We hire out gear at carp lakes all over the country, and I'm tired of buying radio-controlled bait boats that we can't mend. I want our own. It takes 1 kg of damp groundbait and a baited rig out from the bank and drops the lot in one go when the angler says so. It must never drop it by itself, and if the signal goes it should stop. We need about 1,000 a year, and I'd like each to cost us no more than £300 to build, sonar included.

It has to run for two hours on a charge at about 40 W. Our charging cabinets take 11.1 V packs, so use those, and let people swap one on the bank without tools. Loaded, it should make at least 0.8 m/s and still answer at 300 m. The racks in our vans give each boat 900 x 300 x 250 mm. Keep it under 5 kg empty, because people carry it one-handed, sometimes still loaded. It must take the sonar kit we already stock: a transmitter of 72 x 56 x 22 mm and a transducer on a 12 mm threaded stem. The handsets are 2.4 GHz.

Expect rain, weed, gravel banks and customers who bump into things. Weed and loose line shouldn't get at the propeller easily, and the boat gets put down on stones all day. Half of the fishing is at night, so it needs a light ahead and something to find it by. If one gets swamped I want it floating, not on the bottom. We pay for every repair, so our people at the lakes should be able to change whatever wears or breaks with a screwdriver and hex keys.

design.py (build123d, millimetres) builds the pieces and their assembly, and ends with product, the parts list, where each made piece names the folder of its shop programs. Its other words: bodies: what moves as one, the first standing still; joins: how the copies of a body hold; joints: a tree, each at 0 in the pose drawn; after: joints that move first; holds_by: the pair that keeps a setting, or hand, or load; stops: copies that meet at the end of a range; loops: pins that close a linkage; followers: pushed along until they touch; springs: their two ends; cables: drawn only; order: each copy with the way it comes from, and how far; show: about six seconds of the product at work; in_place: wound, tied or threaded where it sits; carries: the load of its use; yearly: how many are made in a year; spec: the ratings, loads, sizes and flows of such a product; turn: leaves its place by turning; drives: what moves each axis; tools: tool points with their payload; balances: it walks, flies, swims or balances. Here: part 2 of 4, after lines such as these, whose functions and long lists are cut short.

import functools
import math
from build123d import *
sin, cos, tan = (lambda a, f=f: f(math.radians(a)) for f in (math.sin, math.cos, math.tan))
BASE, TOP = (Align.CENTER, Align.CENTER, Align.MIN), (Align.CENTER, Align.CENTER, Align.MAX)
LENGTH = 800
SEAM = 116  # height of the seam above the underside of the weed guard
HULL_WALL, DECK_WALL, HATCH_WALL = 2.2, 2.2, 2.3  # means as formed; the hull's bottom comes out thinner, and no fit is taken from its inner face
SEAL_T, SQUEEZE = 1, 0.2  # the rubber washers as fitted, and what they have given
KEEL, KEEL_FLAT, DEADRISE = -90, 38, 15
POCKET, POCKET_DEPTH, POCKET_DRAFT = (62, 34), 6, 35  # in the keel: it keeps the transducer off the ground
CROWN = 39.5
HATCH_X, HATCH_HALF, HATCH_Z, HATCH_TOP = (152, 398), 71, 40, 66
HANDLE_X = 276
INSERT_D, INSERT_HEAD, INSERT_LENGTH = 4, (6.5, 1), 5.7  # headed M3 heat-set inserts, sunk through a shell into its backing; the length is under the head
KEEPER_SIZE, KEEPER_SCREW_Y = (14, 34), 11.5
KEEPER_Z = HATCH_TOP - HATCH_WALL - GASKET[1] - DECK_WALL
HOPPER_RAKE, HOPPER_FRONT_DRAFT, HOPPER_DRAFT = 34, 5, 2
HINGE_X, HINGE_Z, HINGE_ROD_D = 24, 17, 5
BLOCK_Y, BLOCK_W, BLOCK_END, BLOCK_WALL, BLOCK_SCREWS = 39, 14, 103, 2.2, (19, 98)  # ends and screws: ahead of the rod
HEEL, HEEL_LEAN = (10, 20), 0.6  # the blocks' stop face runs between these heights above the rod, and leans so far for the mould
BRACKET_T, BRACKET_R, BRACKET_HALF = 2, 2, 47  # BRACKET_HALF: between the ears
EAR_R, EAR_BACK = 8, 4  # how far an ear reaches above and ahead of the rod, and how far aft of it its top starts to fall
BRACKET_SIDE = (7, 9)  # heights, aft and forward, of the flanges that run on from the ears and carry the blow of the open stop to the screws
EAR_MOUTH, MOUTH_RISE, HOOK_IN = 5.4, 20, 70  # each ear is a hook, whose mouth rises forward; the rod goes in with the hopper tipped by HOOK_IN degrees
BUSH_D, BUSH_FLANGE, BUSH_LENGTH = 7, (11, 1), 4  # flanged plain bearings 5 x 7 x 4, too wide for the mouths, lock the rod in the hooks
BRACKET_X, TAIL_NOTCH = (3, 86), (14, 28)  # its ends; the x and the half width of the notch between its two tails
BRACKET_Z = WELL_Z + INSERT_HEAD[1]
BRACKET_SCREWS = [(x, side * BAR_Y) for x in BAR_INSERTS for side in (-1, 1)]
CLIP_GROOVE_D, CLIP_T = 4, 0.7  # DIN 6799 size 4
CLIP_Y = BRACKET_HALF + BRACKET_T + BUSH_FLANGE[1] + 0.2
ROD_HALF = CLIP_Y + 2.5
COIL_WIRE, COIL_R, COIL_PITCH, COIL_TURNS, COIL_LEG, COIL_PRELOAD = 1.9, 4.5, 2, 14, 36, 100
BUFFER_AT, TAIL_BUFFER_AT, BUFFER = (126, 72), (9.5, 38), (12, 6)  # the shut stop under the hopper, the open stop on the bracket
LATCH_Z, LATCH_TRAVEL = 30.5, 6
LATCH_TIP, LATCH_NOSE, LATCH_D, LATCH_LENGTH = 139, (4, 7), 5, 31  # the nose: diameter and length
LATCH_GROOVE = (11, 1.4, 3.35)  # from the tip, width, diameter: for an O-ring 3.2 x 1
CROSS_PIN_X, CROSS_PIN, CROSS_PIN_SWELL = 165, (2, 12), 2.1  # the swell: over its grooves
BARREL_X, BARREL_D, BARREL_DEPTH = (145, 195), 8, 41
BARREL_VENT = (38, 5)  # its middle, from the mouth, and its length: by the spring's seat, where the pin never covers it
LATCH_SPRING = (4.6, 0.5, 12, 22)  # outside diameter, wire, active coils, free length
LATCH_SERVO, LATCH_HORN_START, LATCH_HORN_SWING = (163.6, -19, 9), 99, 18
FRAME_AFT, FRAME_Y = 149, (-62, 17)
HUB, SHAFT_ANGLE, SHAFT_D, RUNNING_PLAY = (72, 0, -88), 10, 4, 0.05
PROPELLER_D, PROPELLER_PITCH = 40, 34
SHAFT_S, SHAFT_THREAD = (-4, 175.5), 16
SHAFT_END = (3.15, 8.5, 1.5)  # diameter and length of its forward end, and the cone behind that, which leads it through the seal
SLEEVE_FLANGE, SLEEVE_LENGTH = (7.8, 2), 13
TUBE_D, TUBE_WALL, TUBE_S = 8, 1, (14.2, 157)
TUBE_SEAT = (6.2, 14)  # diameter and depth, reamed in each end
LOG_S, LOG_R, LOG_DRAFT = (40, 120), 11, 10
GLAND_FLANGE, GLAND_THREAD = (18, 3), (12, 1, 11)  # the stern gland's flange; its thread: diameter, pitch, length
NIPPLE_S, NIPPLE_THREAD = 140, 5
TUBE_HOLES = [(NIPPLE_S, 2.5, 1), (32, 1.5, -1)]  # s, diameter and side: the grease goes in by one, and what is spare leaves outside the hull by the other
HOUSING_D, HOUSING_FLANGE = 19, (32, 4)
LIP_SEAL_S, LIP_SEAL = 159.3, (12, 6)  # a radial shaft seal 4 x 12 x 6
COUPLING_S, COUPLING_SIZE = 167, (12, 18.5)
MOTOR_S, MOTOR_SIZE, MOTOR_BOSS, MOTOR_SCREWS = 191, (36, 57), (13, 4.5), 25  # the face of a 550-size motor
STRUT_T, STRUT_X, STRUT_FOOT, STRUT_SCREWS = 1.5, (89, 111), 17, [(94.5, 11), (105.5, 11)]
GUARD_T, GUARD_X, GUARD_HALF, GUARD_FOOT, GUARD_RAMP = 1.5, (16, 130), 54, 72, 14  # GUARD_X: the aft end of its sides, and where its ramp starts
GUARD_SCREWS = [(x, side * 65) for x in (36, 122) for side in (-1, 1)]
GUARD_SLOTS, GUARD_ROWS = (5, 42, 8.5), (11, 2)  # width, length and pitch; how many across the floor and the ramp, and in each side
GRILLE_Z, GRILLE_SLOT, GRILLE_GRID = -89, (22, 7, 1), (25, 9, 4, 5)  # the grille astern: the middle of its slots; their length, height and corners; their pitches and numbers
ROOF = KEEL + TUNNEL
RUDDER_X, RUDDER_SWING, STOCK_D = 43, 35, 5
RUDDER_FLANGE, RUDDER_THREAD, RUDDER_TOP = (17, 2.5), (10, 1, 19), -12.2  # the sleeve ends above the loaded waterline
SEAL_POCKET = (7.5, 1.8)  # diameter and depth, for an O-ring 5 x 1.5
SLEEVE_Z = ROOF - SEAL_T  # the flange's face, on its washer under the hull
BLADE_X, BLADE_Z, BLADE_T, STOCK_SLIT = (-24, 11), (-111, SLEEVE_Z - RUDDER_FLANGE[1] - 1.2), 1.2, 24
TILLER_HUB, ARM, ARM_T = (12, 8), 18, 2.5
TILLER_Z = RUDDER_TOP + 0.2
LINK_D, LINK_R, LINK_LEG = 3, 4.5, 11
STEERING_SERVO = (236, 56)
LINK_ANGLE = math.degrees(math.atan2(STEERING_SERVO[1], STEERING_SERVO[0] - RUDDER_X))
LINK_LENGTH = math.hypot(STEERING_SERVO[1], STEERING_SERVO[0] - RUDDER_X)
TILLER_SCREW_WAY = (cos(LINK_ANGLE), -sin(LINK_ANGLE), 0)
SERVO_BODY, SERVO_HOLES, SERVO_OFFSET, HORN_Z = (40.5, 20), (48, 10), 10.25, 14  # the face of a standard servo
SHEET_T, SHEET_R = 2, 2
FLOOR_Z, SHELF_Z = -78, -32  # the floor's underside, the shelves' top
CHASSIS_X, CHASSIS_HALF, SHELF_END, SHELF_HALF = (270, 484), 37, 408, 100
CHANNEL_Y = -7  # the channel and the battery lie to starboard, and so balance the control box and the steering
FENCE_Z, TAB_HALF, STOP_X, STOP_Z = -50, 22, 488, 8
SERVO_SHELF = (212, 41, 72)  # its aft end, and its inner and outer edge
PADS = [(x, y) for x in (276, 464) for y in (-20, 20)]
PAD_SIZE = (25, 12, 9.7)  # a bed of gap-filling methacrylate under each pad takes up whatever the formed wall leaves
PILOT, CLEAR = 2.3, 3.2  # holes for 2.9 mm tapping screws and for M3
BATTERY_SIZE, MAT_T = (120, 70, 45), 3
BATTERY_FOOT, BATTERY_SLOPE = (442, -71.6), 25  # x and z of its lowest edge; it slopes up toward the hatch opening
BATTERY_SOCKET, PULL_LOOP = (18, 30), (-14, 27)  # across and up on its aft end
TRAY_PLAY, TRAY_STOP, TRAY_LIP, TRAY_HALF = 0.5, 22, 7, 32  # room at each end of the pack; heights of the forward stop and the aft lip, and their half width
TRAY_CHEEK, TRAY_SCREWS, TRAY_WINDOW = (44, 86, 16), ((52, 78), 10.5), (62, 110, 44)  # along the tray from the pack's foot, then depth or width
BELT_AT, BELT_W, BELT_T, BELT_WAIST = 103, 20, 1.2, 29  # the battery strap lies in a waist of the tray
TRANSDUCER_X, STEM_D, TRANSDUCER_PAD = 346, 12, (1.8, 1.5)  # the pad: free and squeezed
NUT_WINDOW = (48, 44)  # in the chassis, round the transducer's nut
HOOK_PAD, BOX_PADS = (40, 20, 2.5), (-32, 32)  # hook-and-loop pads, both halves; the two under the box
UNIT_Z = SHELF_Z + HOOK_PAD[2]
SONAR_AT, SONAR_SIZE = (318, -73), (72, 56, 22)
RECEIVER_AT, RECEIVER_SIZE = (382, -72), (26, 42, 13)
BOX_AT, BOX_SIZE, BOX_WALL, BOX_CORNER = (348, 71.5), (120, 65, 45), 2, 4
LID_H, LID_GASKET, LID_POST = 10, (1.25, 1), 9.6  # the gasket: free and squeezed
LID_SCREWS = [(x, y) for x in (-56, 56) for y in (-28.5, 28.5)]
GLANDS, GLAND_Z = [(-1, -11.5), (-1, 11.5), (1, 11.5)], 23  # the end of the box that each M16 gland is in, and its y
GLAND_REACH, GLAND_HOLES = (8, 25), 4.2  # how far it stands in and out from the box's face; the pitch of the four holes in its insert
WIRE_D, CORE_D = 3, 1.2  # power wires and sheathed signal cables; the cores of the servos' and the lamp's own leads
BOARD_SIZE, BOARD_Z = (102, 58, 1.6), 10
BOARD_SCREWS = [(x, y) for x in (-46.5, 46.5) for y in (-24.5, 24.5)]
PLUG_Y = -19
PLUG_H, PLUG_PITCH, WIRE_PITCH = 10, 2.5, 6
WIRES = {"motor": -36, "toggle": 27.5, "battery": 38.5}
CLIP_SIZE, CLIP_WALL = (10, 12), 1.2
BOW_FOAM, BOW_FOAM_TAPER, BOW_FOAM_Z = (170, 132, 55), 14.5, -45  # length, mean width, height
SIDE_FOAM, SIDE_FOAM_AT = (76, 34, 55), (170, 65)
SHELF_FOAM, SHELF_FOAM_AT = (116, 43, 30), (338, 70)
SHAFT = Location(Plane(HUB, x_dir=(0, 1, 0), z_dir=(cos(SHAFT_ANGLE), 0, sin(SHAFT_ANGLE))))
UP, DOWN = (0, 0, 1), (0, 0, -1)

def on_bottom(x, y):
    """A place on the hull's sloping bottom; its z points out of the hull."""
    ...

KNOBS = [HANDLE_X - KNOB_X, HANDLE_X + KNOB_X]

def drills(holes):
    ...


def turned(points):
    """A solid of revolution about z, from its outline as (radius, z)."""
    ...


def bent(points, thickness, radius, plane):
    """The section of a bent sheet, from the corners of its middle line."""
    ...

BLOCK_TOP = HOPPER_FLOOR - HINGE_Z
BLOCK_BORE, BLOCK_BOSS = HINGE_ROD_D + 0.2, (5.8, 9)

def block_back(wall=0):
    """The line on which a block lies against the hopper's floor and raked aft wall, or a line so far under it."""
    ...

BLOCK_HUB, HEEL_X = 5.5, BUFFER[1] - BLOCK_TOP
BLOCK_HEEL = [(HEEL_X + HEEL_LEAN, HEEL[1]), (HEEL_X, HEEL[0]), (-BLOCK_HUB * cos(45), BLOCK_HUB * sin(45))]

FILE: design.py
def hinge_block_moulding():
    """The origin is on the rod; the heel behind the hopper's aft wall lands on a rubber buffer when the hopper has tipped."""
    with BuildSketch(Plane.XZ) as side:
        Polygon(*BLOCK_HEEL, (0.9, -5.4), (BLOCK_END - 0.1, 2), (BLOCK_END, BLOCK_TOP), *block_back()[1:], align=None)
        Circle(BLOCK_HUB)
    with BuildSketch(Plane.XZ) as hollow:
        back, inside = block_back(BLOCK_WALL), HEEL_X + BLOCK_WALL
        Polygon(*back[:2], (inside + HEEL_LEAN / 2, back[1][1] + (back[1][0] - inside - HEEL_LEAN / 2) / tan(HOPPER_RAKE)), (inside, HEEL[0]), (-20, HEEL[0]), (-20, -20), (BLOCK_END + 60, -20), align=None)
        fillet(hollow.vertices().group_by(Axis.Y)[-1], 0.8)
    with BuildSketch(Plane.YZ) as outer, Locations((0, HEEL[1])):
        Trapezoid(BLOCK_W + 0.2, 30, 89.4, align=(Align.CENTER, Align.MIN), rotation=180)
    with BuildSketch(Plane.YZ) as inner, Locations((0, HEEL[1])):
        Trapezoid(BLOCK_W - 2 * BLOCK_WALL + 0.3, 30, 89.4, align=(Align.CENTER, Align.MAX))
    with BuildPart() as channel:
        extrude(hollow.sketch, amount=BLOCK_W, both=True)
        extrude(inner.sketch, amount=BLOCK_END + 1, both=True, mode=Mode.INTERSECT)
    with BuildPart() as block:
        extrude(side.sketch, amount=BLOCK_W, both=True)
        extrude(outer.sketch, amount=BLOCK_END + 1, both=True, mode=Mode.INTERSECT)
        add(channel.part, mode=Mode.SUBTRACT)
        with Locations(*[(x, 0, BLOCK_TOP) for x in BLOCK_SCREWS]):
            Cone(BLOCK_BOSS[0] / 2 - 0.1, BLOCK_BOSS[0] / 2 + 0.05, BLOCK_BOSS[1], align=TOP)
            Cone(PILOT / 2 - 0.08, PILOT / 2 + 0.05, BLOCK_BOSS[1], align=TOP, mode=Mode.SUBTRACT)
    return block.part


def make_hinge_block():
    with BuildPart() as block:
        add(hinge_block_moulding())
        Cylinder(BLOCK_BORE / 2, BLOCK_W + 1, rotation=(90, 0, 0), mode=Mode.SUBTRACT)
    return block.part


EAR_HOLE = BUSH_D + 0.1
BRACKET_LINE = [(side * (BRACKET_HALF + BRACKET_T / 2), z) for side, z in ((-1, HINGE_Z + EAR_R), (-1, BRACKET_Z + BRACKET_T / 2), (1, BRACKET_Z + BRACKET_T / 2), (1, HINGE_Z + EAR_R))]


def hinge_hook():
    """An ear and its flange seen from the side; the springs and the open stop pull the rod up and aft, away from the hook's mouth."""
    (aft, end), front, top = BRACKET_X, HINGE_X + EAR_R, HINGE_Z + EAR_R
    tail, flange = (BRACKET_Z + high for high in BRACKET_SIDE)
    with BuildSketch(Plane.XZ) as hook:
        Polygon((aft, 0), (end, 0), (end, flange), (front + EAR_R / 2, flange), (front, HINGE_Z + 1), (front, top), (HINGE_X - EAR_BACK, top), (aft, tail), align=None)
        fillet(hook.vertices().filter_by(lambda v: v.Y > tail + 1 and abs(v.X - front) > 1), 1.5)
        with Locations((HINGE_X + EAR_R * cos(MOUTH_RISE), HINGE_Z + EAR_R * sin(MOUTH_RISE))):
            SlotCenterToCenter(2 * EAR_R, EAR_MOUTH, rotation=MOUTH_RISE, mode=Mode.SUBTRACT)
        fillet(hook.vertices().filter_by(lambda v: abs(v.X - front) < 0.01), 0.8)
    return hook.sketch


def hinge_bracket_bent():
    """A channel: its tails carry the buffers for the hinge blocks' heels; its plate takes the legs of the springs and covers the opening over the tiller."""
    profile, hook = bent(BRACKET_LINE, BRACKET_T, BRACKET_R, Plane.YZ), hinge_hook()
    with BuildPart() as bracket:
        extrude(profile, amount=BRACKET_X[1] + 1, dir=(1, 0, 0))
        extrude(hook, amount=2 * BRACKET_HALF, both=True, mode=Mode.INTERSECT)
        with BuildSketch(Plane.XY.offset(BRACKET_Z)):
            RectangleRounded(2 * TAIL_NOTCH[0], 2 * TAIL_NOTCH[1], 3)
            with Locations(*BRACKET_SCREWS):
                Circle(CLEAR / 2 + 0.2)
        extrude(amount=BRACKET_T, mode=Mode.SUBTRACT)
        fillet(bracket.edges().filter_by(Axis.Z).group_by(Axis.X)[0].filter_by(lambda e: abs(e.center().Y) < BLOCK_Y), 3)
    return bracket.part


def make_hinge_bracket():
    with BuildPart() as bracket:
        add(hinge_bracket_bent())
        with Locations((HINGE_X, 0, HINGE_Z)):
            Cylinder(EAR_HOLE / 2, 2 * ROD_HALF, rotation=(90, 0, 0), mode=Mode.SUBTRACT)
    return bracket.part


ROD_END = [(HINGE_ROD_D / 2, CLIP_Y), (CLIP_GROOVE_D / 2, CLIP_Y), (CLIP_GROOVE_D / 2, CLIP_Y + CLIP_T + 0.05), (HINGE_ROD_D / 2, CLIP_Y + CLIP_T + 0.05),
           (HINGE_ROD_D / 2, ROD_HALF - 0.5), (HINGE_ROD_D / 2 - 0.5, ROD_HALF), (0, ROD_HALF)]


def make_hinge_rod():
    with BuildPart() as rod:
        add(turned([(r, -z) for r, z in ROD_END[::-1]] + ROD_END))
    return rod.part


def make_hinge_bush():
    """z = 0 is the face of its flange that lies on the ear; its other end keeps the hinge block off the ear."""
    (flange, high), r, bore = BUSH_FLANGE, BUSH_D / 2, (HINGE_ROD_D + RUNNING_PLAY) / 2
    end = high - BUSH_LENGTH
    with BuildPart() as bush:
        add(turned([(bore, high), (bore, end), (r - 0.4, end), (r, end + 0.6), (r, 0), (flange / 2, 0), (flange / 2, high)]))
    return bush.part


COIL_SPLAY = math.degrees(math.asin((BLOCK_TOP - COIL_WIRE / 2 - COIL_R) / COIL_LEG))
COIL_ANGLE = 360 * COIL_TURNS + 180 - 2 * COIL_SPLAY
COIL_LENGTH = COIL_PITCH * COIL_ANGLE / 360
# Each leg of a hopper spring: where it leaves the coil, and its direction.
COIL_LEGS = [(Vector(-COIL_R * sin(COIL_SPLAY), y, way * COIL_R * cos(COIL_SPLAY)), Vector(cos(COIL_SPLAY), 0, way * sin(COIL_SPLAY))) for y, way in ((0, -1), (COIL_LENGTH, 1))]


def make_hopper_spring():
    """A torsion spring about y, its coils drawn as a ring."""
    with BuildPart() as spring:
        with BuildSketch(Plane.XZ.offset(COIL_WIRE / 2 + 0.02)):
            Circle(COIL_R + COIL_WIRE / 2 + 0.02)
            Circle(COIL_R - COIL_WIRE / 2 - 0.02, mode=Mode.SUBTRACT)
        extrude(amount=-(COIL_LENGTH + COIL_WIRE + 0.04))
        for root, way in COIL_LEGS:
            with BuildSketch(Plane(root, z_dir=way)):
                Circle(COIL_WIRE / 2)
            extrude(amount=COIL_LEG)
    return spring.part


# ================================================================ Hopper latch and keepers
PIN_R, BEVEL = (LATCH_D - RUNNING_PLAY) / 2, 3.5
LATCH_OUTLINE = [(0, 0), (LATCH_NOSE[0] / 2, 0), (LATCH_NOSE[0] / 2, LATCH_NOSE[1]), (PIN_R, LATCH_NOSE[1] + 0.5), (PIN_R, LATCH_GROOVE[0]), (LATCH_GROOVE[2] / 2, LATCH_GROOVE[0]),
                 (LATCH_GROOVE[2] / 2, sum(LATCH_GROOVE[:2])), (PIN_R, sum(LATCH_GROOVE[:2])), (PIN_R, LATCH_LENGTH - 0.3), (PIN_R - 0.3, LATCH_LENGTH), (0, LATCH_LENGTH)]


def make_latch_pin():
    """Along z from its tip; y is up in the boat, and the bevel leaves the tip low, where the hopper's striker meets it."""
    with BuildPart() as pin:
        add(turned(LATCH_OUTLINE))
        with BuildSketch(Plane.YZ):
            top = LATCH_NOSE[0] / 2
            Polygon((top - BEVEL - 1, -1), (top + 1, -1), (top + 1, BEVEL + 1), align=None)
        extrude(amount=LATCH_D, both=True, mode=Mode.SUBTRACT)
        with Locations((0, 0, CROSS_PIN_X - LATCH_TIP)):
            Cylinder(CROSS_PIN[0] / 2, 2 * LATCH_D, rotation=(90, 0, 0), mode=Mode.SUBTRACT)
    return pin.part


BARREL_LENGTH, BARREL_SLOT_W = BARREL_X[1] - BARREL_X[0], CROSS_PIN_SWELL + 0.2
# The middle and the length of each slot in the barrel's underside
BARREL_SLOTS = {"cross pin": (CROSS_PIN_X - BARREL_X[0] + LATCH_TRAVEL / 2, LATCH_TRAVEL + CROSS_PIN_SWELL + 0.1), "vent": BARREL_VENT}


def make_latch_barrel():
    """Along z from its mouth; the ends of the long slot stop the cross pin, and air and spare grease leave the spring's room by the vent."""
    r = BARREL_D / 2
    with BuildPart() as barrel:
        add(turned([(LATCH_D / 2 + 0.4, 0), (r - 0.4, 0), (r, 0.4), (r, BARREL_LENGTH), (1.5, BARREL_LENGTH), (1.5, BARREL_DEPTH), (LATCH_D / 2, BARREL_DEPTH), (LATCH_D / 2, 0.4)]))
        with BuildSketch(Plane.XZ):
            for middle, length in BARREL_SLOTS.values():
                with Locations((0, middle)):
                    SlotOverall(length, BARREL_SLOT_W, rotation=90)
        extrude(amount=BARREL_D, mode=Mode.SUBTRACT)
    return barrel.part


LATCH_SPRING_FITTED = BARREL_X[0] + BARREL_DEPTH - LATCH_TIP - LATCH_LENGTH


def make_latch_spring():
    with BuildPart() as spring:
        Cylinder(LATCH_SPRING[0] / 2, LATCH_SPRING_FITTED, align=BASE)
        Cylinder(LATCH_SPRING[0] / 2 - LATCH_SPRING[1], LATCH_SPRING_FITTED, align=BASE, mode=Mode.SUBTRACT)
    return spring.part


CLINCH_HOLE = 5.4  # for an M4 self-clinching nut
SERVO_SCREWS = [(SERVO_OFFSET + a * SERVO_HOLES[0] / 2, b * SERVO_HOLES[1] / 2) for a in (-1, 1) for b in (-1, 1)]
SERVO_WINDOW = (SERVO_BODY[0] + 0.7, SERVO_BODY[1] + 0.7)
LATCH_SERVO_AT, STEERING_SERVO_AT = Pos(LATCH_SERVO) * Rot(0, 0, -90), Pos(*STEERING_SERVO, SHELF_Z)


def keeper_holes():
    with BuildSketch() as holes:
        Circle(CLINCH_HOLE / 2)
        with Locations((0, -KEEPER_SCREW_Y), (0, KEEPER_SCREW_Y)):
            Circle(PILOT / 2)
    return holes.sketch


def servo_holes():
    """The window and the four pilot holes for a standard servo, about its output."""
    with BuildSketch() as holes:
        with Locations((SERVO_OFFSET, 0)):
            Rectangle(*SERVO_WINDOW)
        with Locations(*SERVO_SCREWS):
            Circle(PILOT / 2)
    return holes.sketch


def make_keeper():
    """Backs the deck under the forward thumb screw."""
    with BuildPart() as keeper:
        with BuildSketch():
            RectangleRounded(*KEEPER_SIZE, 3)
            add(keeper_holes(), mode=Mode.SUBTRACT)
        extrude(amount=SHEET_T)
    return keeper.part


FRAME_LINE = [(KNOBS[0] - KEEPER_SIZE[0] / 2, KEEPER_Z - SHEET_T / 2), (BARREL_X[1] + SHEET_T / 2, KEEPER_Z - SHEET_T / 2),
              (BARREL_X[1] + SHEET_T / 2, LATCH_SERVO[2] - SHEET_T / 2), (FRAME_AFT, LATCH_SERVO[2] - SHEET_T / 2)]
FRAME_WEB = (LATCH_SERVO[2] + 8, KEEPER_Z - 12)  # the web narrows between these heights


def make_latch_frame():
    """Hangs under the aft thumb screw as its keeper, and carries the latch barrel and its servo."""
    profile = bent(FRAME_LINE, SHEET_T, SHEET_R, Plane.XZ)
    half = KEEPER_SIZE[1] / 2
    with BuildSketch(Plane.YZ) as outline:
        Polygon((FRAME_Y[1], 0), (FRAME_Y[1], HATCH_TOP), (-half, HATCH_TOP), (-half, FRAME_WEB[1]), (FRAME_Y[0], FRAME_WEB[0]), (FRAME_Y[0], 0), align=None)
        with Locations((0, LATCH_Z)):
            Circle(CLEAR / 2, mode=Mode.SUBTRACT)
    with BuildPart() as frame:
        extrude(profile, amount=80, both=True)
        extrude(outline.sketch, amount=HANDLE_X, dir=(1, 0, 0), mode=Mode.INTERSECT)
        for holes in (Pos(KNOBS[0], 0, KEEPER_Z) * keeper_holes(), LATCH_SERVO_AT * servo_holes()):
            extrude(holes, amount=SHEET_T, dir=DOWN, mode=Mode.SUBTRACT)
    return frame.part


# ================================================================ Shaft line
JOURNAL_R = (SHAFT_D - RUNNING_PLAY) / 2
MOTOR_SHAFT_D, MOTOR_SHAFT_OUT, MOTOR_FLAT = 3.175, 14.5, 1.2  # the flat: from the axis
SET_SCREWS = (3.5, 15)  # along the coupling
SHAFT_FLAT = 7.5
SHAFT_TIP = [(SHAFT_END[0] / 2 - 0.3, SHAFT_S[1]), (SHAFT_END[0] / 2, SHAFT_S[1] - 0.3), (SHAFT_END[0] / 2, SHAFT_S[1] - SHAFT_END[1]), (JOURNAL_R, SHAFT_S[1] - sum(SHAFT_END[1:]))]


def make_propeller_shaft():
    """M4 at its aft end; the flat for the set screw lies on the thinner forward end, which passes the seal's lip untouched."""
    (aft, front), r = SHAFT_S, SHAFT_D / 2
    with BuildPart() as shaft:
        add(turned([(0, aft), (r - 0.5, aft), (r, aft + 0.5), (r, aft + SHAFT_THREAD), (JOURNAL_R, aft + SHAFT_THREAD), *SHAFT_TIP[::-1], (0, front)]))
        with Locations((0, MOTOR_FLAT, front)):
            Box(SHAFT_D, SHAFT_D, SHAFT_FLAT, align=(Align.CENTER, Align.MIN, Align.MAX), mode=Mode.SUBTRACT)
    return shaft.part


def make_stern_tube():
    with BuildPart() as tube:
        with BuildSketch(Plane.XY.offset(TUBE_S[0])):
            Circle(TUBE_D / 2)
            Circle(TUBE_D / 2 - TUBE_WALL, mode=Mode.SUBTRACT)
        extrude(amount=TUBE_S[1] - TUBE_S[0])
        with Locations((0, 0, TUBE_S[0]), (0, 0, TUBE_S[1])):
            Cylinder(TUBE_SEAT[0] / 2, 2 * TUBE_SEAT[1], mode=Mode.SUBTRACT)
        for s, d, side in TUBE_HOLES:
            with BuildSketch(Plane((0, 0, s), z_dir=(0, side, 0))):
                Circle(d / 2)
            extrude(amount=TUBE_D, mode=Mode.SUBTRACT)
    return tube.part


SLEEVE_D = TUBE_SEAT[0] - RUNNING_PLAY


def make_shaft_sleeve():
    """A plain bearing, bonded into each end of the stern tube; z = 0 is the flange's outer face."""
    (flange, high), r, bore, end = SLEEVE_FLANGE, SLEEVE_D / 2, SHAFT_D / 2, SLEEVE_FLANGE[1] + SLEEVE_LENGTH
    with BuildPart() as sleeve:
        add(turned([(bore + 0.4, 0), (flange / 2, 0), (flange / 2, high), (r, high), (r, end - 0.3), (r - 0.3, end), (bore + 0.4, end), (bore, end - 0.4), (bore, 0.4)]))
    return sleeve.part


GLAND_S, GLAND_BORE = LOG_S[1] - SEAL_T, TUBE_D + 0.1
GLAND_OUTLINE = [(GLAND_FLANGE[0] / 2, -GLAND_FLANGE[1]), (GLAND_FLANGE[0] / 2, 0), (GLAND_THREAD[0] / 2, 0),
                 (GLAND_THREAD[0] / 2, GLAND_THREAD[2] - 0.7), (GLAND_THREAD[0] / 2 - 0.7, GLAND_THREAD[2])]


def make_stern_gland():
    """Soldered on the stern tube; its nut draws the flange, at z = 0, against a rubber washer on the outside of the hull."""
    r, length = GLAND_BORE / 2, GLAND_THREAD[2]
    with BuildPart() as gland:
        add(turned([*GLAND_OUTLINE, (r + 0.4, length), (r, length - 0.4), (r, -GLAND_FLANGE[1])]))
    return gland.part


HOUSING_S = (GLAND_S + GLAND_THREAD[2], MOTOR_S - SHEET_T)
# Diameter and aft end of each bore: for the stern tube, the shaft seal and the motor's boss
HOUSING_BORES = [(TUBE_D + 0.05, HOUSING_S[0]), (LIP_SEAL[0], LIP_SEAL_S), (MOTOR_BOSS[0] + 0.05, LIP_SEAL_S + LIP_SEAL[1] + 0.5)]
NIPPLE_D, KEY_HOLE = 5, 4


def make_shaft_housing():
    """Holds the motor in line with the stern tube, and the shaft seal between them; the hole for the set screw's key is its drain too."""
    (aft, front), (flange, thick), r = HOUSING_S, HOUSING_FLANGE, HOUSING_D / 2
    (tube, _), (seat, floor), (pilot, step) = ((d / 2, s) for d, s in HOUSING_BORES)
    with BuildPart() as housing:
        add(turned([(tube + 0.5, aft), (r - 0.5, aft), (r, aft + 0.5), (r, front - thick), (flange / 2, front - thick), (flange / 2, front), (pilot + 0.4, front), (pilot, front - 0.4),
                    (pilot, step + 1.5), (seat, step), (seat, floor), (tube, floor), (tube, aft + 0.5)]))
        with Locations((-MOTOR_SCREWS / 2, 0, front), (MOTOR_SCREWS / 2, 0, front)):
            Cylinder(CLEAR / 2, thick, align=TOP, mode=Mode.SUBTRACT)
        with BuildSketch(Plane((0, 0, NIPPLE_S), z_dir=(0, 1, 0))):
            Circle(NIPPLE_D / 2)
        extrude(amount=r, mode=Mode.SUBTRACT)
        with Locations((0, 0, COUPLING_S + SET_SCREWS[0])):
            Cylinder(KEY_HOLE / 2, HOUSING_D, rotation=(90, 0, 0), mode=Mode.SUBTRACT)
    return housing.part


def make_shaft_seal():
    """Its open side, at z = 0, faces the greased tube; rim and lip are drawn as they are before fitting."""
    r, high = LIP_SEAL[0] / 2 + 0.1, LIP_SEAL[1]
    with BuildPart() as seal:
        add(turned([(r - 1, 0), (r - 0.3, 0), (r, 0.8), (r, high), (2.4, high), (2.4, 3.5), (JOURNAL_R - 0.2, 2), (2.5, 1), (3.5, 1), (3.5, high - 1.5), (r - 1, high - 1.5)]))
    return seal.part


STRUT_Z, LOOSE_HOLE = ROOF - INSERT_HEAD[1], 4  # holes with room to line up
STRUT_LINE = [(STRUT_FOOT, STRUT_Z - STRUT_T / 2), (0, STRUT_Z - STRUT_T / 2), (0, KEEL)]
STRUT_EDGE = [(x, HUB[2] + (x - HUB[0]) * tan(SHAFT_ANGLE) + TUBE_D / 2 / cos(SHAFT_ANGLE)) for x in STRUT_X]  # lies along the top of the tube


def make_shaft_strut():
    profile = bent(STRUT_LINE, STRUT_T, STRUT_T, Plane.YZ.offset(STRUT_X[0]))
    with BuildSketch(Plane.XZ) as side:
        Polygon(*STRUT_EDGE, (STRUT_X[1], 0), (STRUT_X[0], 0), align=None)
    with BuildPart() as strut:
        extrude(profile, amount=STRUT_X[1] - STRUT_X[0], dir=(1, 0, 0))
        extrude(side.sketch, amount=2 * STRUT_FOOT, both=True, mode=Mode.INTERSECT)
        add(drills([((x, y, ROOF), UP, LOOSE_HOLE) for x, y in STRUT_SCREWS]), mode=Mode.SUBTRACT)
    return strut.part


def under_hull(y, gap):
    """The height of a line that runs so far under the hull's sloping bottom."""
    return KEEL + (y - KEEL_FLAT) * tan(DEADRISE) - gap / cos(DEADRISE)


GUARD_Z, GUARD_R, GUARD_GAP = -SEAM + GUARD_T / 2, 1.5, 0.5  # the middle of its floor; its bend radius; its gap to the hull
GUARD_SIDE = [(GUARD_HALF, GUARD_Z), *((y, under_hull(y, INSERT_HEAD[1] + GUARD_T / 2)) for y in (GUARD_HALF, GUARD_FOOT))]
GUARD_LINE = [(-y, z) for y, z in GUARD_SIDE[::-1]] + GUARD_SIDE
GUARD_BEND = GUARD_R + GUARD_T / 2 + 1  # the bends keep this far from each other's middle lines
RAMP_HALF = GUARD_HALF - GUARD_BEND


def ramp_x(z):
    """Where the middle of the guard's ramp reaches a height."""
    return GUARD_X[1] + (z - GUARD_Z) / tan(GUARD_RAMP)


def make_weed_guard():
    """A cage round propeller and rudder, on which the boat stands ashore: its ramp closes on the hull ahead, and a grille closes it astern, where the jet leaves."""
    (aft, knee), (width, length, pitch), (across, high) = GUARD_X, GUARD_SLOTS, GUARD_ROWS
    keel, bilge = (under_hull(y, GUARD_GAP + GUARD_T / 2) for y in (KEEL_FLAT, RAMP_HALF))
    hat = bent(GUARD_LINE, GUARD_T, GUARD_R, Plane.YZ.offset(aft))
    stern = aft - GUARD_BEND  # the middle of the grille, which stands just behind the transom
    spine = bent([(stern, ROOF), (stern, GUARD_Z), (knee, GUARD_Z), (ramp_x(0), 0)], GUARD_T, GUARD_R, Plane.XZ)
    ramp = Plane((knee, 0, GUARD_Z), x_dir=(cos(GUARD_RAMP), 0, sin(GUARD_RAMP)), z_dir=(-sin(GUARD_RAMP), 0, cos(GUARD_RAMP)))
    short, long = ((z - GUARD_Z) / sin(GUARD_RAMP) for z in (keel, bilge))
    low, neck, top = GUARD_Z + GUARD_BEND, GUARD_SIDE[1][1] - GUARD_BEND, under_hull(GUARD_HALF, 2 * GUARD_GAP)
    with BuildSketch(Plane.XZ) as cheek:  # each side runs on beside the ramp
        Polygon((knee - 1, low), (ramp_x(low), low), (ramp_x(top), top), (knee + 8, top), (knee + 2, neck), (knee - 1, neck), align=None)
        fillet(cheek.vertices().sort_by(Axis.X)[-1], 0.75)
    with BuildPart() as guard:
        extrude(spine, amount=RAMP_HALF, both=True)
        with BuildSketch(ramp):  # its forward edge follows the hull's bottom
            edge = [(short, KEEL_FLAT), (long, RAMP_HALF - 2), (long, GUARD_HALF), (LENGTH, GUARD_HALF)]
            Polygon(*edge[::-1], *[(x, -y) for x, y in edge], align=None)
            with Locations((short / 2, 0)), GridLocations(length + 4, pitch, 2, across):
                SlotOverall(length, width)
        extrude(amount=GUARD_T, both=True, mode=Mode.SUBTRACT)
        with BuildSketch(Plane.YZ.offset(stern)):  # the slots lie across, so that the jet can leave sideways
            with Locations((0, GRILLE_Z)), GridLocations(*GRILLE_GRID):
                RectangleRounded(*GRILLE_SLOT)
        extrude(amount=GUARD_T, both=True, mode=Mode.SUBTRACT)
        extrude(hat, amount=knee - 1 - aft, dir=(1, 0, 0))
        for side in (-1, 1):
            extrude(Pos(0, side * GUARD_HALF) * cheek.sketch, amount=GUARD_T / 2, both=True)
        for plane, count, reach in ((Plane(((aft + knee) / 2, 0, GUARD_Z)), across, GUARD_T), (Plane(((aft + knee) / 2, 0, (low + neck) / 2), z_dir=(0, 1, 0), x_dir=(1, 0, 0)), high, GUARD_FOOT)):
            with BuildSketch(plane):
                with GridLocations(length + 8, pitch, 2, count):
                    SlotOverall(length, width)
            extrude(amount=reach, both=True, mode=Mode.SUBTRACT)
        with Locations(*[on_bottom(*at) for at in GUARD_SCREWS]):
            Cylinder(LOOSE_HOLE / 2, 6 * GUARD_T, mode=Mode.SUBTRACT)
    return guard.part


def make_propeller():
    """Three blades, left-handed, so that running ahead tightens it on its thread."""
    with BuildPart() as blade:
        for r, chord in ((3, 7), (8, 13), (13, 15.5), (17, 13), (PROPELLER_D / 2 - 0.4, 5)):
            pitch = math.degrees(math.atan(PROPELLER_PITCH / (2 * math.pi * max(r, 5))))
            with BuildSketch(Plane((r, 0, 0), x_dir=(0, cos(pitch), -sin(pitch)), z_dir=(1, 0, 0))):
                Ellipse(chord / 2, 0.9 - r / 40)
        loft()
    with BuildPart() as propeller:
        add(turned([(0, -12), (1.5, -11.5), (4, -6), (4.2, 8), (SHAFT_D / 2, 8), (SHAFT_D / 2, -6), (0, -6)]))
        with PolarLocations(0, 3):
            add(blade.part)
    return propeller.part


def make_coupling():
    """One piece, slit in the middle so that it bends; it takes the thrust astern to the motor's bearings."""
    (d, length), r, bore = COUPLING_SIZE, COUPLING_SIZE[0] / 2, MOTOR_SHAFT_D / 2
    with BuildPart() as coupling:
        add(turned([(bore + 0.2, 0), (r, 0), (r, 6.5), (r - 0.4, 6.5), (r - 0.4, length - 6.5), (r, length - 6.5), (r, length), (bore + 0.2, length), (bore, length - 0.2), (bore, 0.2)]))
        with BuildSketch(Plane.XZ):
            with Locations(*[(0, z) for z in SET_SCREWS]):
                Circle(1.5)
        extrude(amount=-d, mode=Mode.SUBTRACT)
    return coupling.part


def make_motor():
    """The can of a 550-size motor; z = 0 is its face."""
    (d, length), (boss, high) = MOTOR_SIZE, MOTOR_BOSS
    with BuildPart() as motor:
        add(turned([(1.62, -high), (boss / 2, -high), (boss / 2, 0), (d / 2 - 1, 0), (d / 2, 1), (d / 2, length), (boss / 2, length), (boss / 2, length + 4), (1.62, length + 4)]))
        with Locations((-MOTOR_SCREWS / 2, 0), (MOTOR_SCREWS / 2, 0)):
            Cylinder(1.5, 5, align=BASE, mode=Mode.SUBTRACT)
        with Locations((-13, 0, length), (13, 0, length)):
            Box(0.6, 4.8, 7, align=BASE)
        with Locations(*[(0, side * d / 2, z) for side in (-1, 1) for z in (9, length - 10)]):  # cooling slots
            Box(12, 4, 4, mode=Mode.SUBTRACT)
    return motor.part


def make_motor_shaft():
    with BuildPart() as shaft:
        with Locations((0, 0, -MOTOR_SHAFT_OUT)):
            Cylinder(MOTOR_SHAFT_D / 2, MOTOR_SHAFT_OUT + MOTOR_SIZE[1] + 5, align=BASE)
        with Locations((0, MOTOR_FLAT, -MOTOR_SHAFT_OUT)):
            Box(4, 2, 9, align=(Align.CENTER, Align.MIN, Align.MIN), mode=Mode.SUBTRACT)
    return shaft.part


def make_grease_nipple():
    with BuildPart() as nipple:
        add(turned([(0.6, -NIPPLE_THREAD), (NIPPLE_D / 2, -NIPPLE_THREAD), (NIPPLE_D / 2, 0), (2.4, 5), (3.2, 7), (2, 9.5), (0.6, 9.5)]))
        with BuildSketch():
            RegularPolygon(3.5, 6, major_radius=False)
            Circle(0.6, mode=Mode.SUBTRACT)
        extrude(amount=3)
    return nipple.part


# ================================================================ Steering
RUDDER_LENGTH, RUDDER_NECK = RUDDER_TOP - SLEEVE_Z, 8.5
RUDDER_OUTLINE = [(RUDDER_FLANGE[0] / 2, -RUDDER_FLANGE[1]), (RUDDER_FLANGE[0] / 2, 0), (RUDDER_THREAD[0] / 2, 0),
                  (RUDDER_THREAD[0] / 2, RUDDER_THREAD[2] - 0.75), (RUDDER_NECK / 2, RUDDER_THREAD[2]), (RUDDER_NECK / 2, RUDDER_LENGTH - 0.4), (RUDDER_NECK / 2 - 0.4, RUDDER_LENGTH)]


def make_rudder_sleeve():
    """z = 0 is the flange's face, on a rubber washer outside the hull; the bore is greased, and the O-ring in the flange keeps the grease in."""
    low, (pocket, deep) = -RUDDER_FLANGE[1], SEAL_POCKET
    with BuildPart() as sleeve:
        add(turned([*RUDDER_OUTLINE, (STOCK_D / 2, RUDDER_LENGTH), (STOCK_D / 2, low + deep), (pocket / 2, low + deep), (pocket / 2, low)]))
    return sleeve.part


STOCK_R, STOCK_Z, SLIT_W = (STOCK_D - RUNNING_PLAY) / 2, (BLADE_Z[1] - STOCK_SLIT, TILLER_Z + TILLER_HUB[1]), BLADE_T + 0.1
STOCK_FLAT = (7, 2)  # its length, and its distance from the axis


def make_rudder_stock():
    """Slit for the blade below, with a flat for the tiller's set screw above; the flat faces forward."""
    low, top = STOCK_Z
    with BuildPart() as stock:
        add(turned([(0, low), (STOCK_R, low), (STOCK_R, top - 0.4), (STOCK_R - 0.4, top), (0, top)]))
        with Locations((0, 0, low)):
            Box(2 * STOCK_D, SLIT_W, STOCK_SLIT, align=BASE, mode=Mode.SUBTRACT)
        with Locations((STOCK_FLAT[1], 0, top)):
            Box(STOCK_D, STOCK_D, STOCK_FLAT[0], align=(Align.MIN, Align.CENTER, Align.MAX), mode=Mode.SUBTRACT)
    return stock.part


def make_rudder_blade():
    """Lies flat: its y is the boat's z."""
    with BuildPart() as blade:
        with BuildSketch() as outline:
            Polygon((BLADE_X[0], BLADE_Z[1]), (BLADE_X[0] + 4, BLADE_Z[0]), (BLADE_X[1] - 3, BLADE_Z[0]), (BLADE_X[1], BLADE_Z[1]), align=None)
            fillet(outline.vertices(), 4)
        extrude(amount=BLADE_T)
    return blade.part


TILLER_TIP, LINK_HOLE, SET_SCREW_Z = 3.5, LINK_D + 0.1, 3.5


def tiller_outline():
    with BuildSketch() as outline:
        with BuildLine():
            hub = TILLER_HUB[0] / 2
            lean = math.degrees(math.asin((hub - TILLER_TIP) / ARM))
            a, b = (hub * cos(lean), hub * sin(lean)), (TILLER_TIP * cos(lean), ARM + TILLER_TIP * sin(lean))
            Line(a, b)
            ThreePointArc(b, (0, ARM + TILLER_TIP), (-b[0], b[1]))
            Line((-b[0], b[1]), (-a[0], a[1]))
            ThreePointArc((-a[0], a[1]), (0, -hub), a)
        make_face()
    return outline.sketch


def make_tiller():
    """The arm points along y, square to the link; the set screw faces the stock's flat."""
    hub, high = TILLER_HUB
    with BuildPart() as tiller:
        extrude(Pos(0, 0, high) * tiller_outline(), amount=ARM_T, dir=DOWN)
        Cylinder(hub / 2, high, align=BASE)
        Cylinder(STOCK_D / 2, high, align=BASE, mode=Mode.SUBTRACT)
        with Locations((0, ARM)):
            Cylinder(LINK_HOLE / 2, high, align=BASE, mode=Mode.SUBTRACT)
        with BuildSketch(Plane((0, 0, SET_SCREW_Z), z_dir=TILLER_SCREW_WAY)):
            Circle(1.5)
        extrude(amount=hub, mode=Mode.SUBTRACT)
    return tiller.part


def make_steering_link():
    """Its aft end goes up through the tiller, its forward end down through the servo's horn."""
    with BuildPart() as link:
        with BuildLine():
            FilletPolyline((0, 0, LINK_LEG), (0, 0, 0), (LINK_LENGTH, 0, 0), (LINK_LENGTH, 0, -LINK_LEG), radius=LINK_R)
        with BuildSketch(Plane.XY.offset(LINK_LEG)):
            Circle(LINK_D / 2)
        sweep()
    return link.part


def make_servo():
    """The origin is on the output's axis, under the lugs."""
    with BuildPart() as servo:
        with BuildSketch(Plane.XY.offset(-27)):
            with Locations((SERVO_OFFSET, 0)):
                RectangleRounded(*SERVO_BODY, 1)
        extrude(amount=36.5)
        with BuildSketch():
            with Locations((SERVO_OFFSET, 0)):
                RectangleRounded(54.5, 18.6, 1)
            with Locations(*SERVO_SCREWS):
                Circle(1.7, mode=Mode.SUBTRACT)
        extrude(amount=2.5)
        Cylinder(6.5, 11, align=BASE)
        with Locations((0, 0, 5)):
            Cylinder(3.03, 6, align=BASE, mode=Mode.SUBTRACT)
    return servo.part


def make_servo_output():
    """The 25-tooth spline, tapped M3."""
    with BuildPart() as output:
        add(turned([(0, 5), (3, 5), (3, HORN_Z + 1), (1.5, HORN_Z + 1), (1.5, HORN_Z - 6), (0, HORN_Z - 6)]))
    return output.part


def make_servo_horn():
    """The arm points along x."""
    with BuildPart() as horn:
        with BuildSketch(Plane.XY.offset(HORN_Z)):
            Circle(5)
            Polygon((0, -5), (22, -3), (22, 3), (0, 5), align=None)
            with Locations((22, 0)):
                Circle(3)
            with Locations((ARM, 0), (ARM - 5, 0)):
                Circle(LINK_HOLE / 2, mode=Mode.SUBTRACT)
        extrude(amount=ARM_T)
        with Locations((0, 0, HORN_Z - 2.5)):
            Cylinder(4.5, 2.5, align=BASE)
            Cylinder(3, 3.5, align=BASE, mode=Mode.SUBTRACT)
            Cylinder(CLEAR / 2, 6, align=BASE, mode=Mode.SUBTRACT)
    return horn.part


# ================================================================ Chassis, electrics and foam
CHANNEL_WALLS = [CHANNEL_Y + side * (CHASSIS_HALF + SHEET_T / 2) for side in (-1, 1)]
CHASSIS_LINE = [(y, z) for side, wall in zip((-1, 1), CHANNEL_WALLS)
                for y, z in [(wall, FLOOR_Z + SHEET_T / 2), (wall, SHELF_Z - SHEET_T / 2), (side * SHELF_HALF, SHELF_Z - SHEET_T / 2)][::side]]
MOTOR_WALL = (SHAFT * Pos(0, 0, MOTOR_S - SHEET_T / 2)).position  # the middle of the sheet, on the shaft's axis

MOTOR_WALL_TOP, MOTOR_HOLE = 16, MOTOR_BOSS[0] + 0.3
SPINE_LINE = [(MOTOR_WALL.X - MOTOR_WALL_TOP * sin(SHAFT_ANGLE), MOTOR_WALL.Z + MOTOR_WALL_TOP * cos(SHAFT_ANGLE)),
              (MOTOR_WALL.X + (MOTOR_WALL.Z - FLOOR_Z - SHEET_T / 2) * tan(SHAFT_ANGLE), FLOOR_Z + SHEET_T / 2),
              (STOP_X + SHEET_T / 2, FLOOR_Z + SHEET_T / 2), (STOP_X + SHEET_T / 2, STOP_Z)]
# The battery's frame: the origin is the middle of its lowest edge, and -x runs up the slope.
PACK = Pos(BATTERY_FOOT[0], CHANNEL_Y, BATTERY_FOOT[1]) * Rot(0, BATTERY_SLOPE, 0)
TRAY_HOLES = [(-along, -MAT_T - TRAY_SCREWS[1]) for along in TRAY_SCREWS[0]]


def make_chassis():
    """A channel for motor and battery, with a shelf on each side."""
    hat, spine = bent(CHASSIS_LINE, SHEET_T, SHEET_R, Plane.YZ.offset(CHASSIS_X[0])), bent(SPINE_LINE, SHEET_T, SHEET_R, Plane.XZ)
    with BuildPart() as chassis:
        extrude(hat, amount=CHASSIS_X[1] - CHASSIS_X[0], dir=(1, 0, 0))
        with Locations((SHELF_END, 0, FENCE_Z)):
            Box(LENGTH, LENGTH, -KEEL, align=(Align.MIN, Align.CENTER, Align.MIN), mode=Mode.SUBTRACT)
        extrude(spine, amount=TAB_HALF, both=True)
        with Locations((*SERVO_SHELF[:2], SHELF_Z)):
            Box(CHASSIS_X[0] - SERVO_SHELF[0], SERVO_SHELF[2] - SERVO_SHELF[1], SHEET_T, align=(Align.MIN, Align.MIN, Align.MAX))
        extrude(STEERING_SERVO_AT * servo_holes(), amount=SHEET_T, dir=DOWN, mode=Mode.SUBTRACT)
        add(drills([((x, y, FLOOR_Z), UP, CLEAR) for x, y in PADS]), mode=Mode.SUBTRACT)
        with BuildSketch(Plane((TRANSDUCER_X, 0, FLOOR_Z))):
            RectangleRounded(*NUT_WINDOW, 8)
        extrude(amount=SHEET_T, mode=Mode.SUBTRACT)
        with BuildSketch(Plane(PACK * Plane.XZ.location)):
            with Locations(*TRAY_HOLES):
                Circle(CLEAR / 2 + 0.2)
        extrude(amount=CHASSIS_HALF + SHEET_T, both=True, mode=Mode.SUBTRACT)
        with BuildSketch(Plane(SHAFT).offset(MOTOR_S)):
            Circle(MOTOR_HOLE / 2)
            with Locations((-MOTOR_SCREWS / 2, 0), (MOTOR_SCREWS / 2, 0)):
                Circle(CLEAR / 2 + 0.1)
        extrude(amount=-SHEET_T, mode=Mode.SUBTRACT)
    return chassis.part


def make_mount_pad():
    """It hangs on its screw under the chassis until the shaft housing has found the chassis's place; then its glue sets."""
    with BuildPart() as pad:
        Box(*PAD_SIZE, align=TOP)
        Cylinder(PILOT / 2, PAD_SIZE[2], align=TOP, mode=Mode.SUBTRACT)
    return pad.part


def tray_window():
    """A hand reaches the transducer's nut through it."""
    first, last, width = TRAY_WINDOW
    with BuildSketch() as window:
        with Locations((-(first + last) / 2, 0)):
            RectangleRounded(last - first, width, 8)
    return window.sketch


def make_battery_tray():
    """In the battery's frame: a stop ahead of the pack, a lip astern of it, and two cheeks that are screwed to the chassis's walls."""
    z, half, (first, last, deep) = -MAT_T - SHEET_T / 2, CHASSIS_HALF - SHEET_T / 2, TRAY_CHEEK
    front, aft = TRAY_PLAY + SHEET_T / 2, -BATTERY_SIZE[0] - TRAY_PLAY - SHEET_T / 2
    spine = bent([(front, TRAY_STOP), (front, z), (aft, z), (aft, TRAY_LIP)], SHEET_T, SHEET_R, Plane.XZ)
    cheeks = bent([(-half, -MAT_T - deep), (-half, z), (half, z), (half, -MAT_T - deep)], SHEET_T, SHEET_R, Plane.YZ.offset(-last))
    with BuildPart() as tray:
        extrude(spine, amount=TRAY_HALF, both=True)
        extrude(cheeks, amount=last - first, dir=(1, 0, 0))
        with BuildSketch(Plane.XY.offset(z)):
            add(tray_window())
            with Locations((-BELT_AT, 0)), GridLocations(1, 2 * BELT_WAIST + 10, 1, 2):
                RectangleRounded(BELT_W + 1, 10, 1)
        extrude(amount=SHEET_T, both=True, mode=Mode.SUBTRACT)
        with BuildSketch(Plane.XZ):
            with Locations(*TRAY_HOLES):
                Circle(PILOT / 2)
        extrude(amount=CHASSIS_HALF, both=True, mode=Mode.SUBTRACT)
    return tray.part


BOX_RIM = BOX_SIZE[2] - LID_H - LID_GASKET[1]


def box_rim():
    """The walls of the box and its lid, with a post in each corner."""
    length, width, _ = BOX_SIZE
    with BuildSketch() as rim:
        RectangleRounded(length, width, BOX_CORNER)
        RectangleRounded(length - 2 * BOX_WALL, width - 2 * BOX_WALL, BOX_CORNER, mode=Mode.SUBTRACT)
        with Locations(*LID_SCREWS):
            Circle(LID_POST / 2)
        RectangleRounded(length, width, BOX_CORNER, mode=Mode.INTERSECT)
    return rim.sketch


def gland_place(end, y):
    """On the box's outer face, with z pointing out."""
    return Pos(end * BOX_SIZE[0] / 2, y, GLAND_Z) * Rot(0, 90 * end, 0)


def make_control_box():
    with BuildPart() as box:
        with BuildSketch():
            RectangleRounded(*BOX_SIZE[:2], BOX_CORNER)
        extrude(amount=BOX_WALL)
        extrude(box_rim(), amount=BOX_RIM)
        with Locations(*[(x, y, BOX_RIM) for x, y in LID_SCREWS]):
            Cylinder(PILOT / 2, 10, align=TOP, mode=Mode.SUBTRACT)
        with Locations(*[(x, y, BOARD_Z) for x, y in BOARD_SCREWS]):
            Cylinder(3, BOARD_Z - BOX_WALL, align=TOP)
            Cylinder(PILOT / 2, BOARD_Z - 1.4, align=TOP, mode=Mode.SUBTRACT)
        with Locations(*[gland_place(*at) for at in GLANDS]):
            Cylinder(8, BOX_WALL, align=TOP, mode=Mode.SUBTRACT)
    return box.part


def make_box_lid():
    """z = 0 is its rim; the screws' heads sink into its posts."""
    with BuildPart() as lid:
        extrude(box_rim(), amount=LID_H)
        with BuildSketch(Plane.XY.offset(LID_H)):
            RectangleRounded(*BOX_SIZE[:2], BOX_CORNER)
        extrude(amount=-BOX_WALL)
        with Locations(*[(x, y, BOX_WALL) for x, y in LID_SCREWS]):
            Cylinder(3, LID_H, align=BASE, mode=Mode.SUBTRACT)
            Cylinder(CLEAR / 2, BOX_WALL, align=TOP, mode=Mode.SUBTRACT)
    return lid.part


def make_lid_gasket():
    # The cord that comes in the lid's groove is drawn flat
    with BuildPart() as gasket:
        extrude(box_rim(), amount=LID_GASKET[0])
        with Locations(*LID_SCREWS):
            Cylinder(CLEAR / 2, LID_GASKET[0], align=BASE, mode=Mode.SUBTRACT)
    return gasket.part


def make_cable_gland():
    # M16, with its lock nut and a rubber insert for four cables, of which a spare hole has a blank; drawn as one piece
    inward, outward = GLAND_REACH
    with BuildPart() as gland:
        add(turned([(0, -inward), (8, -inward), (8, 0), (7.6, 3.5), (7.6, 5.5), (10.6, 5.5), (10.6, outward - 5), (7, outward), (0, outward)]))
        for z, high in ((0, 3.5), (-BOX_WALL, -5)):
            with BuildSketch(Plane.XY.offset(z)):
                RegularPolygon(9.5, 6, major_radius=False, rotation=90)
            extrude(amount=high)
        with GridLocations(GLAND_HOLES, GLAND_HOLES, 2, 2):
            Cylinder(WIRE_D / 2, 2 * outward, mode=Mode.SUBTRACT)
    return gland.part


def make_control_board():
    with BuildPart() as board:
        with BuildSketch():
            RectangleRounded(*BOARD_SIZE[:2], 2)
            with Locations(*BOARD_SCREWS):
                Circle(CLEAR / 2, mode=Mode.SUBTRACT)
            with Locations(*[(x + side * WIRE_PITCH / 2, PLUG_Y) for x in WIRES.values() for side in (-1, 1)]):
                Circle(1.7 / 2, mode=Mode.SUBTRACT)  # for the power wires
        extrude(amount=BOARD_SIZE[2])
    return board.part


def make_plug(poles):
    """A keyed board socket with its plug in it."""
    with BuildPart() as plug:
        Box(PLUG_PITCH * (poles - 1) + 4.9, 5.7, PLUG_H - 3, align=BASE)
        Box(PLUG_PITCH * (poles - 1) + 3.2, 4.2, PLUG_H, align=BASE)
    return plug.part


def make_line_plug(length, width, height):
    """A keyed plug in its socket, in the run of a lead; the socket, toward -x, is the half that sticks on."""
    with BuildPart() as plug:
        Box(length, width - 1, height - 1, align=BASE)
        Box(length / 2, width, height, align=(Align.MAX, Align.CENTER, Align.MIN))
    return plug.part


def make_cable_clip():
    """Takes two cables, which run along x."""
    (length, width), wall = CLIP_SIZE, CLIP_WALL
    with BuildPart() as clip:
        Box(length, width, wall, align=BASE)
        Box(length / 2, 2 * WIRE_D + 2 * wall + 0.4, WIRE_D + 2 * wall, align=BASE)
        with Locations((0, wall, wall)):
            Box(length, 2 * WIRE_D + 2 * wall + 0.4, WIRE_D, align=BASE, mode=Mode.SUBTRACT)
    return clip.part


BATTERY_END = Pos(-BATTERY_SIZE[0], *BATTERY_SOCKET) * Rot(0, -90, 0) * Rot(0, 0, 90)  # the socket's mouth, with z pointing out


def make_battery():
    """In its own frame; the socket and a webbing loop to pull it by are on the end that lies under the hatch."""
    length = BATTERY_SIZE[0]
    with BuildPart() as battery:
        Box(*BATTERY_SIZE, align=(Align.MAX, Align.CENTER, Align.MIN))
        fillet(battery.edges().filter_by(Axis.X), 4)
        with Locations(BATTERY_END):
            Box(15.6, 8.2, 7, align=TOP, mode=Mode.SUBTRACT)
        with BuildSketch(Plane.XZ.offset(-PULL_LOOP[0])):
            with Locations((-length - 6, PULL_LOOP[1])):
                SlotOverall(40, 26)
                SlotOverall(37, 23, mode=Mode.SUBTRACT)
        extrude(amount=7.5, both=True)
    return battery.part


def make_battery_plug():
    with BuildPart() as plug:
        Box(15.64, 8.24, 7, align=TOP)
        Box(16, 8.6, 10, align=BASE)
    return plug.part


def make_battery_mat():
    with BuildPart() as mat:
        with BuildSketch():
            with Locations((-BATTERY_SIZE[0] / 2, 0)):
                RectangleRounded(BATTERY_SIZE[0] - 6, 2 * BELT_WAIST - 1, 3)
            add(tray_window(), mode=Mode.SUBTRACT)
        extrude(amount=MAT_T)
    return mat.part


def make_battery_strap():
    """Round the battery and the waist of its tray."""
    with BuildPart() as belt:
        for out, mode in ((BELT_T, Mode.ADD), (0, Mode.SUBTRACT)):
            cell = BATTERY_SIZE[1] / 2 + out
            side = [(BELT_WAIST + out / 2, -MAT_T - SHEET_T - out), (cell, -out / 2), (cell, BATTERY_SIZE[2] + out)]
            with BuildSketch(Plane.YZ) as loop:
                Polygon(*side, *[(-y, z) for y, z in side[::-1]], align=None)
                fillet(loop.vertices().group_by(Axis.Y)[-1], 4 + out)
            extrude(amount=BELT_W / 2, both=True, mode=mode)
    return belt.part


def make_receiver():
    with BuildPart() as receiver:
        Box(*RECEIVER_SIZE, align=BASE)
        chamfer(receiver.edges().group_by(Axis.Z)[-1], 1)
    return receiver.part


SONAR_SOCKETS = (14, 16.5)  # y and z of the transducer's socket on its aft end, and of the power socket on its forward end


def make_sonar_transmitter():
    length, width, height = SONAR_SIZE
    with BuildPart() as sonar:
        Box(*SONAR_SIZE, align=BASE)
        chamfer(sonar.edges().filter_by(Axis.X), 4)
        with Locations((0, *SONAR_SOCKETS)):
            Cylinder(4.5, length + 12, rotation=(0, 90, 0))
        with Locations((-18, -width / 2 - 2, height / 2)):  # elbow and stub antenna
            Cylinder(3.5, 8, rotation=(90, 0, 0))
        with Locations((-18, -width / 2 - 5, height / 2 - 4)):
            Cone(4, 3, 34, align=BASE)
    return sonar.part


def transducer_outline():
    with BuildSketch() as outline:
        with Locations((0, 23)):
            Circle(36)
        with Locations((0, -23)):
            Circle(36, mode=Mode.INTERSECT)
        fillet(outline.vertices().filter_by(lambda v: abs(v.Y) < 1), 3)
    return outline.sketch


def make_transducer():
    with BuildPart() as transducer:
        extrude(transducer_outline(), amount=9, dir=DOWN)
        fillet(transducer.edges().group_by(Axis.Z)[0], 2)
        Cylinder(STEM_D / 2, 30, align=BASE)
    return transducer.part


def make_transducer_pad():
    with BuildPart() as pad:
        extrude(transducer_outline(), amount=TRANSDUCER_PAD[0], dir=UP)
        Cylinder(STEM_D / 2, TRANSDUCER_PAD[0], align=BASE, mode=Mode.SUBTRACT)
    return pad.part


def make_transducer_nut():
    with BuildPart() as nut:
        Cylinder(12, 2.5, align=BASE)
        Cylinder(8.5, 7, align=BASE)
        Box(28, 3, 7, align=BASE)
        Cylinder(STEM_D / 2, 7, align=BASE, mode=Mode.SUBTRACT)
    return nut.part


def make_bow_float():
    length, width, height = BOW_FOAM
    less = length / 2 * tan(BOW_FOAM_TAPER)
    with BuildPart() as block:
        with BuildSketch():
            Polygon((-length / 2, -width / 2 - less), (length / 2, -width / 2 + less), (length / 2, width / 2 - less), (-length / 2, width / 2 + less), align=None)
        extrude(amount=height / 2, both=True)
    return block.part


def make_side_float():
    with BuildPart() as block:
        Box(*SIDE_FOAM)
    return block.part


def make_shelf_float():
    with BuildPart() as block:
        Box(*SHELF_FOAM)
    return block.part


def make_hook_pad():
    with BuildPart() as pad:
        Box(*HOOK_PAD, align=BASE)
    return pad.part


# ================================================================ Standard parts
def make_button_screw(length):
    """ISO 7380, M3."""
    with BuildPart() as screw:
        add(turned([(0, -length), (1.15, -length), (1.5, -length + 0.35), (1.5, 0), (2.85, 0), (2.85, 0.3), (2.3, 1.05), (1.3, 1.65), (0, 1.65)]))
        with BuildSketch(Plane.XY.offset(0.6)):
            RegularPolygon(1, 6, major_radius=False)
        extrude(amount=2, mode=Mode.SUBTRACT)
    return screw.part


def make_tapping_screw(length):
    """Pan head, 2.9 mm."""
    with BuildPart() as screw:
        add(turned([(0, -length), (0.3, -length), (1.45, -length + 2.3), (1.45, 0), (2.75, 0), (2.75, 1.4), (1.8, 2.4), (0, 2.4)]))
        with BuildSketch(Plane.XY.offset(1.2)):
            Rectangle(3, 0.7)
            Rectangle(0.7, 3)
        extrude(amount=2, mode=Mode.SUBTRACT)
    return screw.part


def make_set_screw():
    """ISO 4026, M3 x 4."""
    with BuildPart() as screw:
        add(turned([(0, -4), (1.15, -4), (1.5, -3.65), (1.5, 0), (0, 0)]))
        with BuildSketch():
            RegularPolygon(0.75, 6, major_radius=False)
        extrude(amount=-1.5, mode=Mode.SUBTRACT)
    return screw.part


def make_nut(d, across, height, collar=0):
    with BuildPart() as nut:
        with BuildSketch():
            RegularPolygon(across / 2, 6, major_radius=False)
        extrude(amount=height)
        if collar:
            Cylinder(across / 2 - 0.2, height + collar, align=BASE)
        Cylinder(d / 2, height + collar, align=BASE, mode=Mode.SUBTRACT)
    return nut.part


def make_washer(bore, outside, thick):
    with BuildPart() as washer:
        Cylinder(outside / 2, thick, align=BASE)
        Cylinder(bore / 2, thick, align=BASE, mode=Mode.SUBTRACT)
    return washer.part


def make_clinch_nut():
    with BuildPart() as nut:
        add(turned([(2, -0.9), (CLINCH_HOLE / 2, -0.9), (CLINCH_HOLE / 2, 0), (3.95, 0), (3.95, 2), (2, 2)]))
    return nut.part


def make_insert():
    # Headed M3 heat-set insert; z = 0 is the shell's outer face. Its knurl, 4.6 across, is drawn at the size of the hole that it melts into
    (head, high), r = INSERT_HEAD, INSERT_D / 2
    with BuildPart() as insert:
        add(turned([(1.5, high), (1.5, -INSERT_LENGTH), (r, -INSERT_LENGTH), (r, 0), (head / 2, 0), (head / 2, high)]))
    return insert.part


def make_e_clip():
    with BuildPart() as clip:
        add(make_washer(CLIP_GROOVE_D, 9, CLIP_T))
        with Locations((4.5, 0)):
            Box(9, 3.3, 2, mode=Mode.SUBTRACT)
    return clip.part


def make_o_ring(bore, cord):
    with BuildPart() as ring:
        Torus((bore + cord) / 2, cord / 2)
    return ring.part


def make_cross_pin():
    """ISO 8741: the ridges of its grooves, drawn as a swell, run out toward its upper end."""
    r, length = CROSS_PIN[0] / 2, CROSS_PIN[1]
    with BuildPart() as pin:
        add(turned([(0, 0), (r - 0.2, 0), (r, 0.2), (r, length / 2), (CROSS_PIN_SWELL / 2, length / 2 + 0.2), (r + 0.01, length - 0.2), (r - 0.2, length), (0, length)]))
    return pin.part


def make_buffer():
    d, height = BUFFER
    with BuildPart() as foot:
        Cone(d / 2 - 1, d / 2, height, align=TOP)
    return foot.part


# ================================================================ Places
BOAT = Pos(0, 0, SEAM)
OVER = Rot(180, 0, 0)  # turns a screw or nut head down
AFT, AHEAD, PORT, STARBOARD = (-1, 0, 0), (1, 0, 0), (0, 1, 0), (0, -1, 0)
FORWARD, ASTERN, ACROSS = tuple(Plane(SHAFT).z_dir), tuple(-Plane(SHAFT).z_dir), tuple(Plane(SHAFT).y_dir)  # along the shaft, and up from it
HANDLE = BOAT * Pos(HANDLE_X, 0, HATCH_TOP)
HINGE = BOAT * Pos(HINGE_X, 0, HINGE_Z)
LATCH = BOAT * Location(Plane((0, 0, LATCH_Z), x_dir=(0, 1, 0), z_dir=(1, 0, 0)))  # its z is the boat's x
RUDDER = BOAT * Pos(RUDDER_X, 0, 0)
TILLER = RUDDER * Pos(0, 0, TILLER_Z) * Rot(0, 0, LINK_ANGLE)
LINK = TILLER * Pos(0, ARM, TILLER_HUB[1] - ARM_T - LINK_R)
SERVOS = [BOAT * STEERING_SERVO_AT, BOAT * LATCH_SERVO_AT]
HORNS = [BOAT * Pos(*STEERING_SERVO, SHELF_Z) * Rot(0, 0, LINK_ANGLE + 90), BOAT * Pos(LATCH_SERVO) * Rot(0, 0, LATCH_HORN_START)]
BOX = BOAT * Pos(*BOX_AT, UNIT_Z)
LID = BOX * Pos(0, 0, BOX_RIM + LID_GASKET[1])
BOARD_TOP = BOARD_Z + BOARD_SIZE[2]
LID_TOP, POCKET_Z = UNIT_Z + BOX_SIZE[2], KEEL + POCKET_DEPTH
UP_SLOPE, OFF_TRAY = -Plane(PACK).x_dir, Plane(PACK).z_dir
# The clips keep the leads out of the battery's way: on the box's lid, under the deck, and two on the chassis's forward tab.
CLIP_AT, TAB_CLIP_Y, TAB_CLIP_Z = [(300, 44.8), (415, 0)], 14, -10
CLIPS = [Pos(*CLIP_AT[0], LID_TOP), Pos(*CLIP_AT[1], CROWN - DECK_WALL) * OVER * Rot(0, 0, 90),
         *(Location(Plane((STOP_X, side * TAB_CLIP_Y, TAB_CLIP_Z), x_dir=STARBOARD, z_dir=AFT)) for side in (-1, 1))]
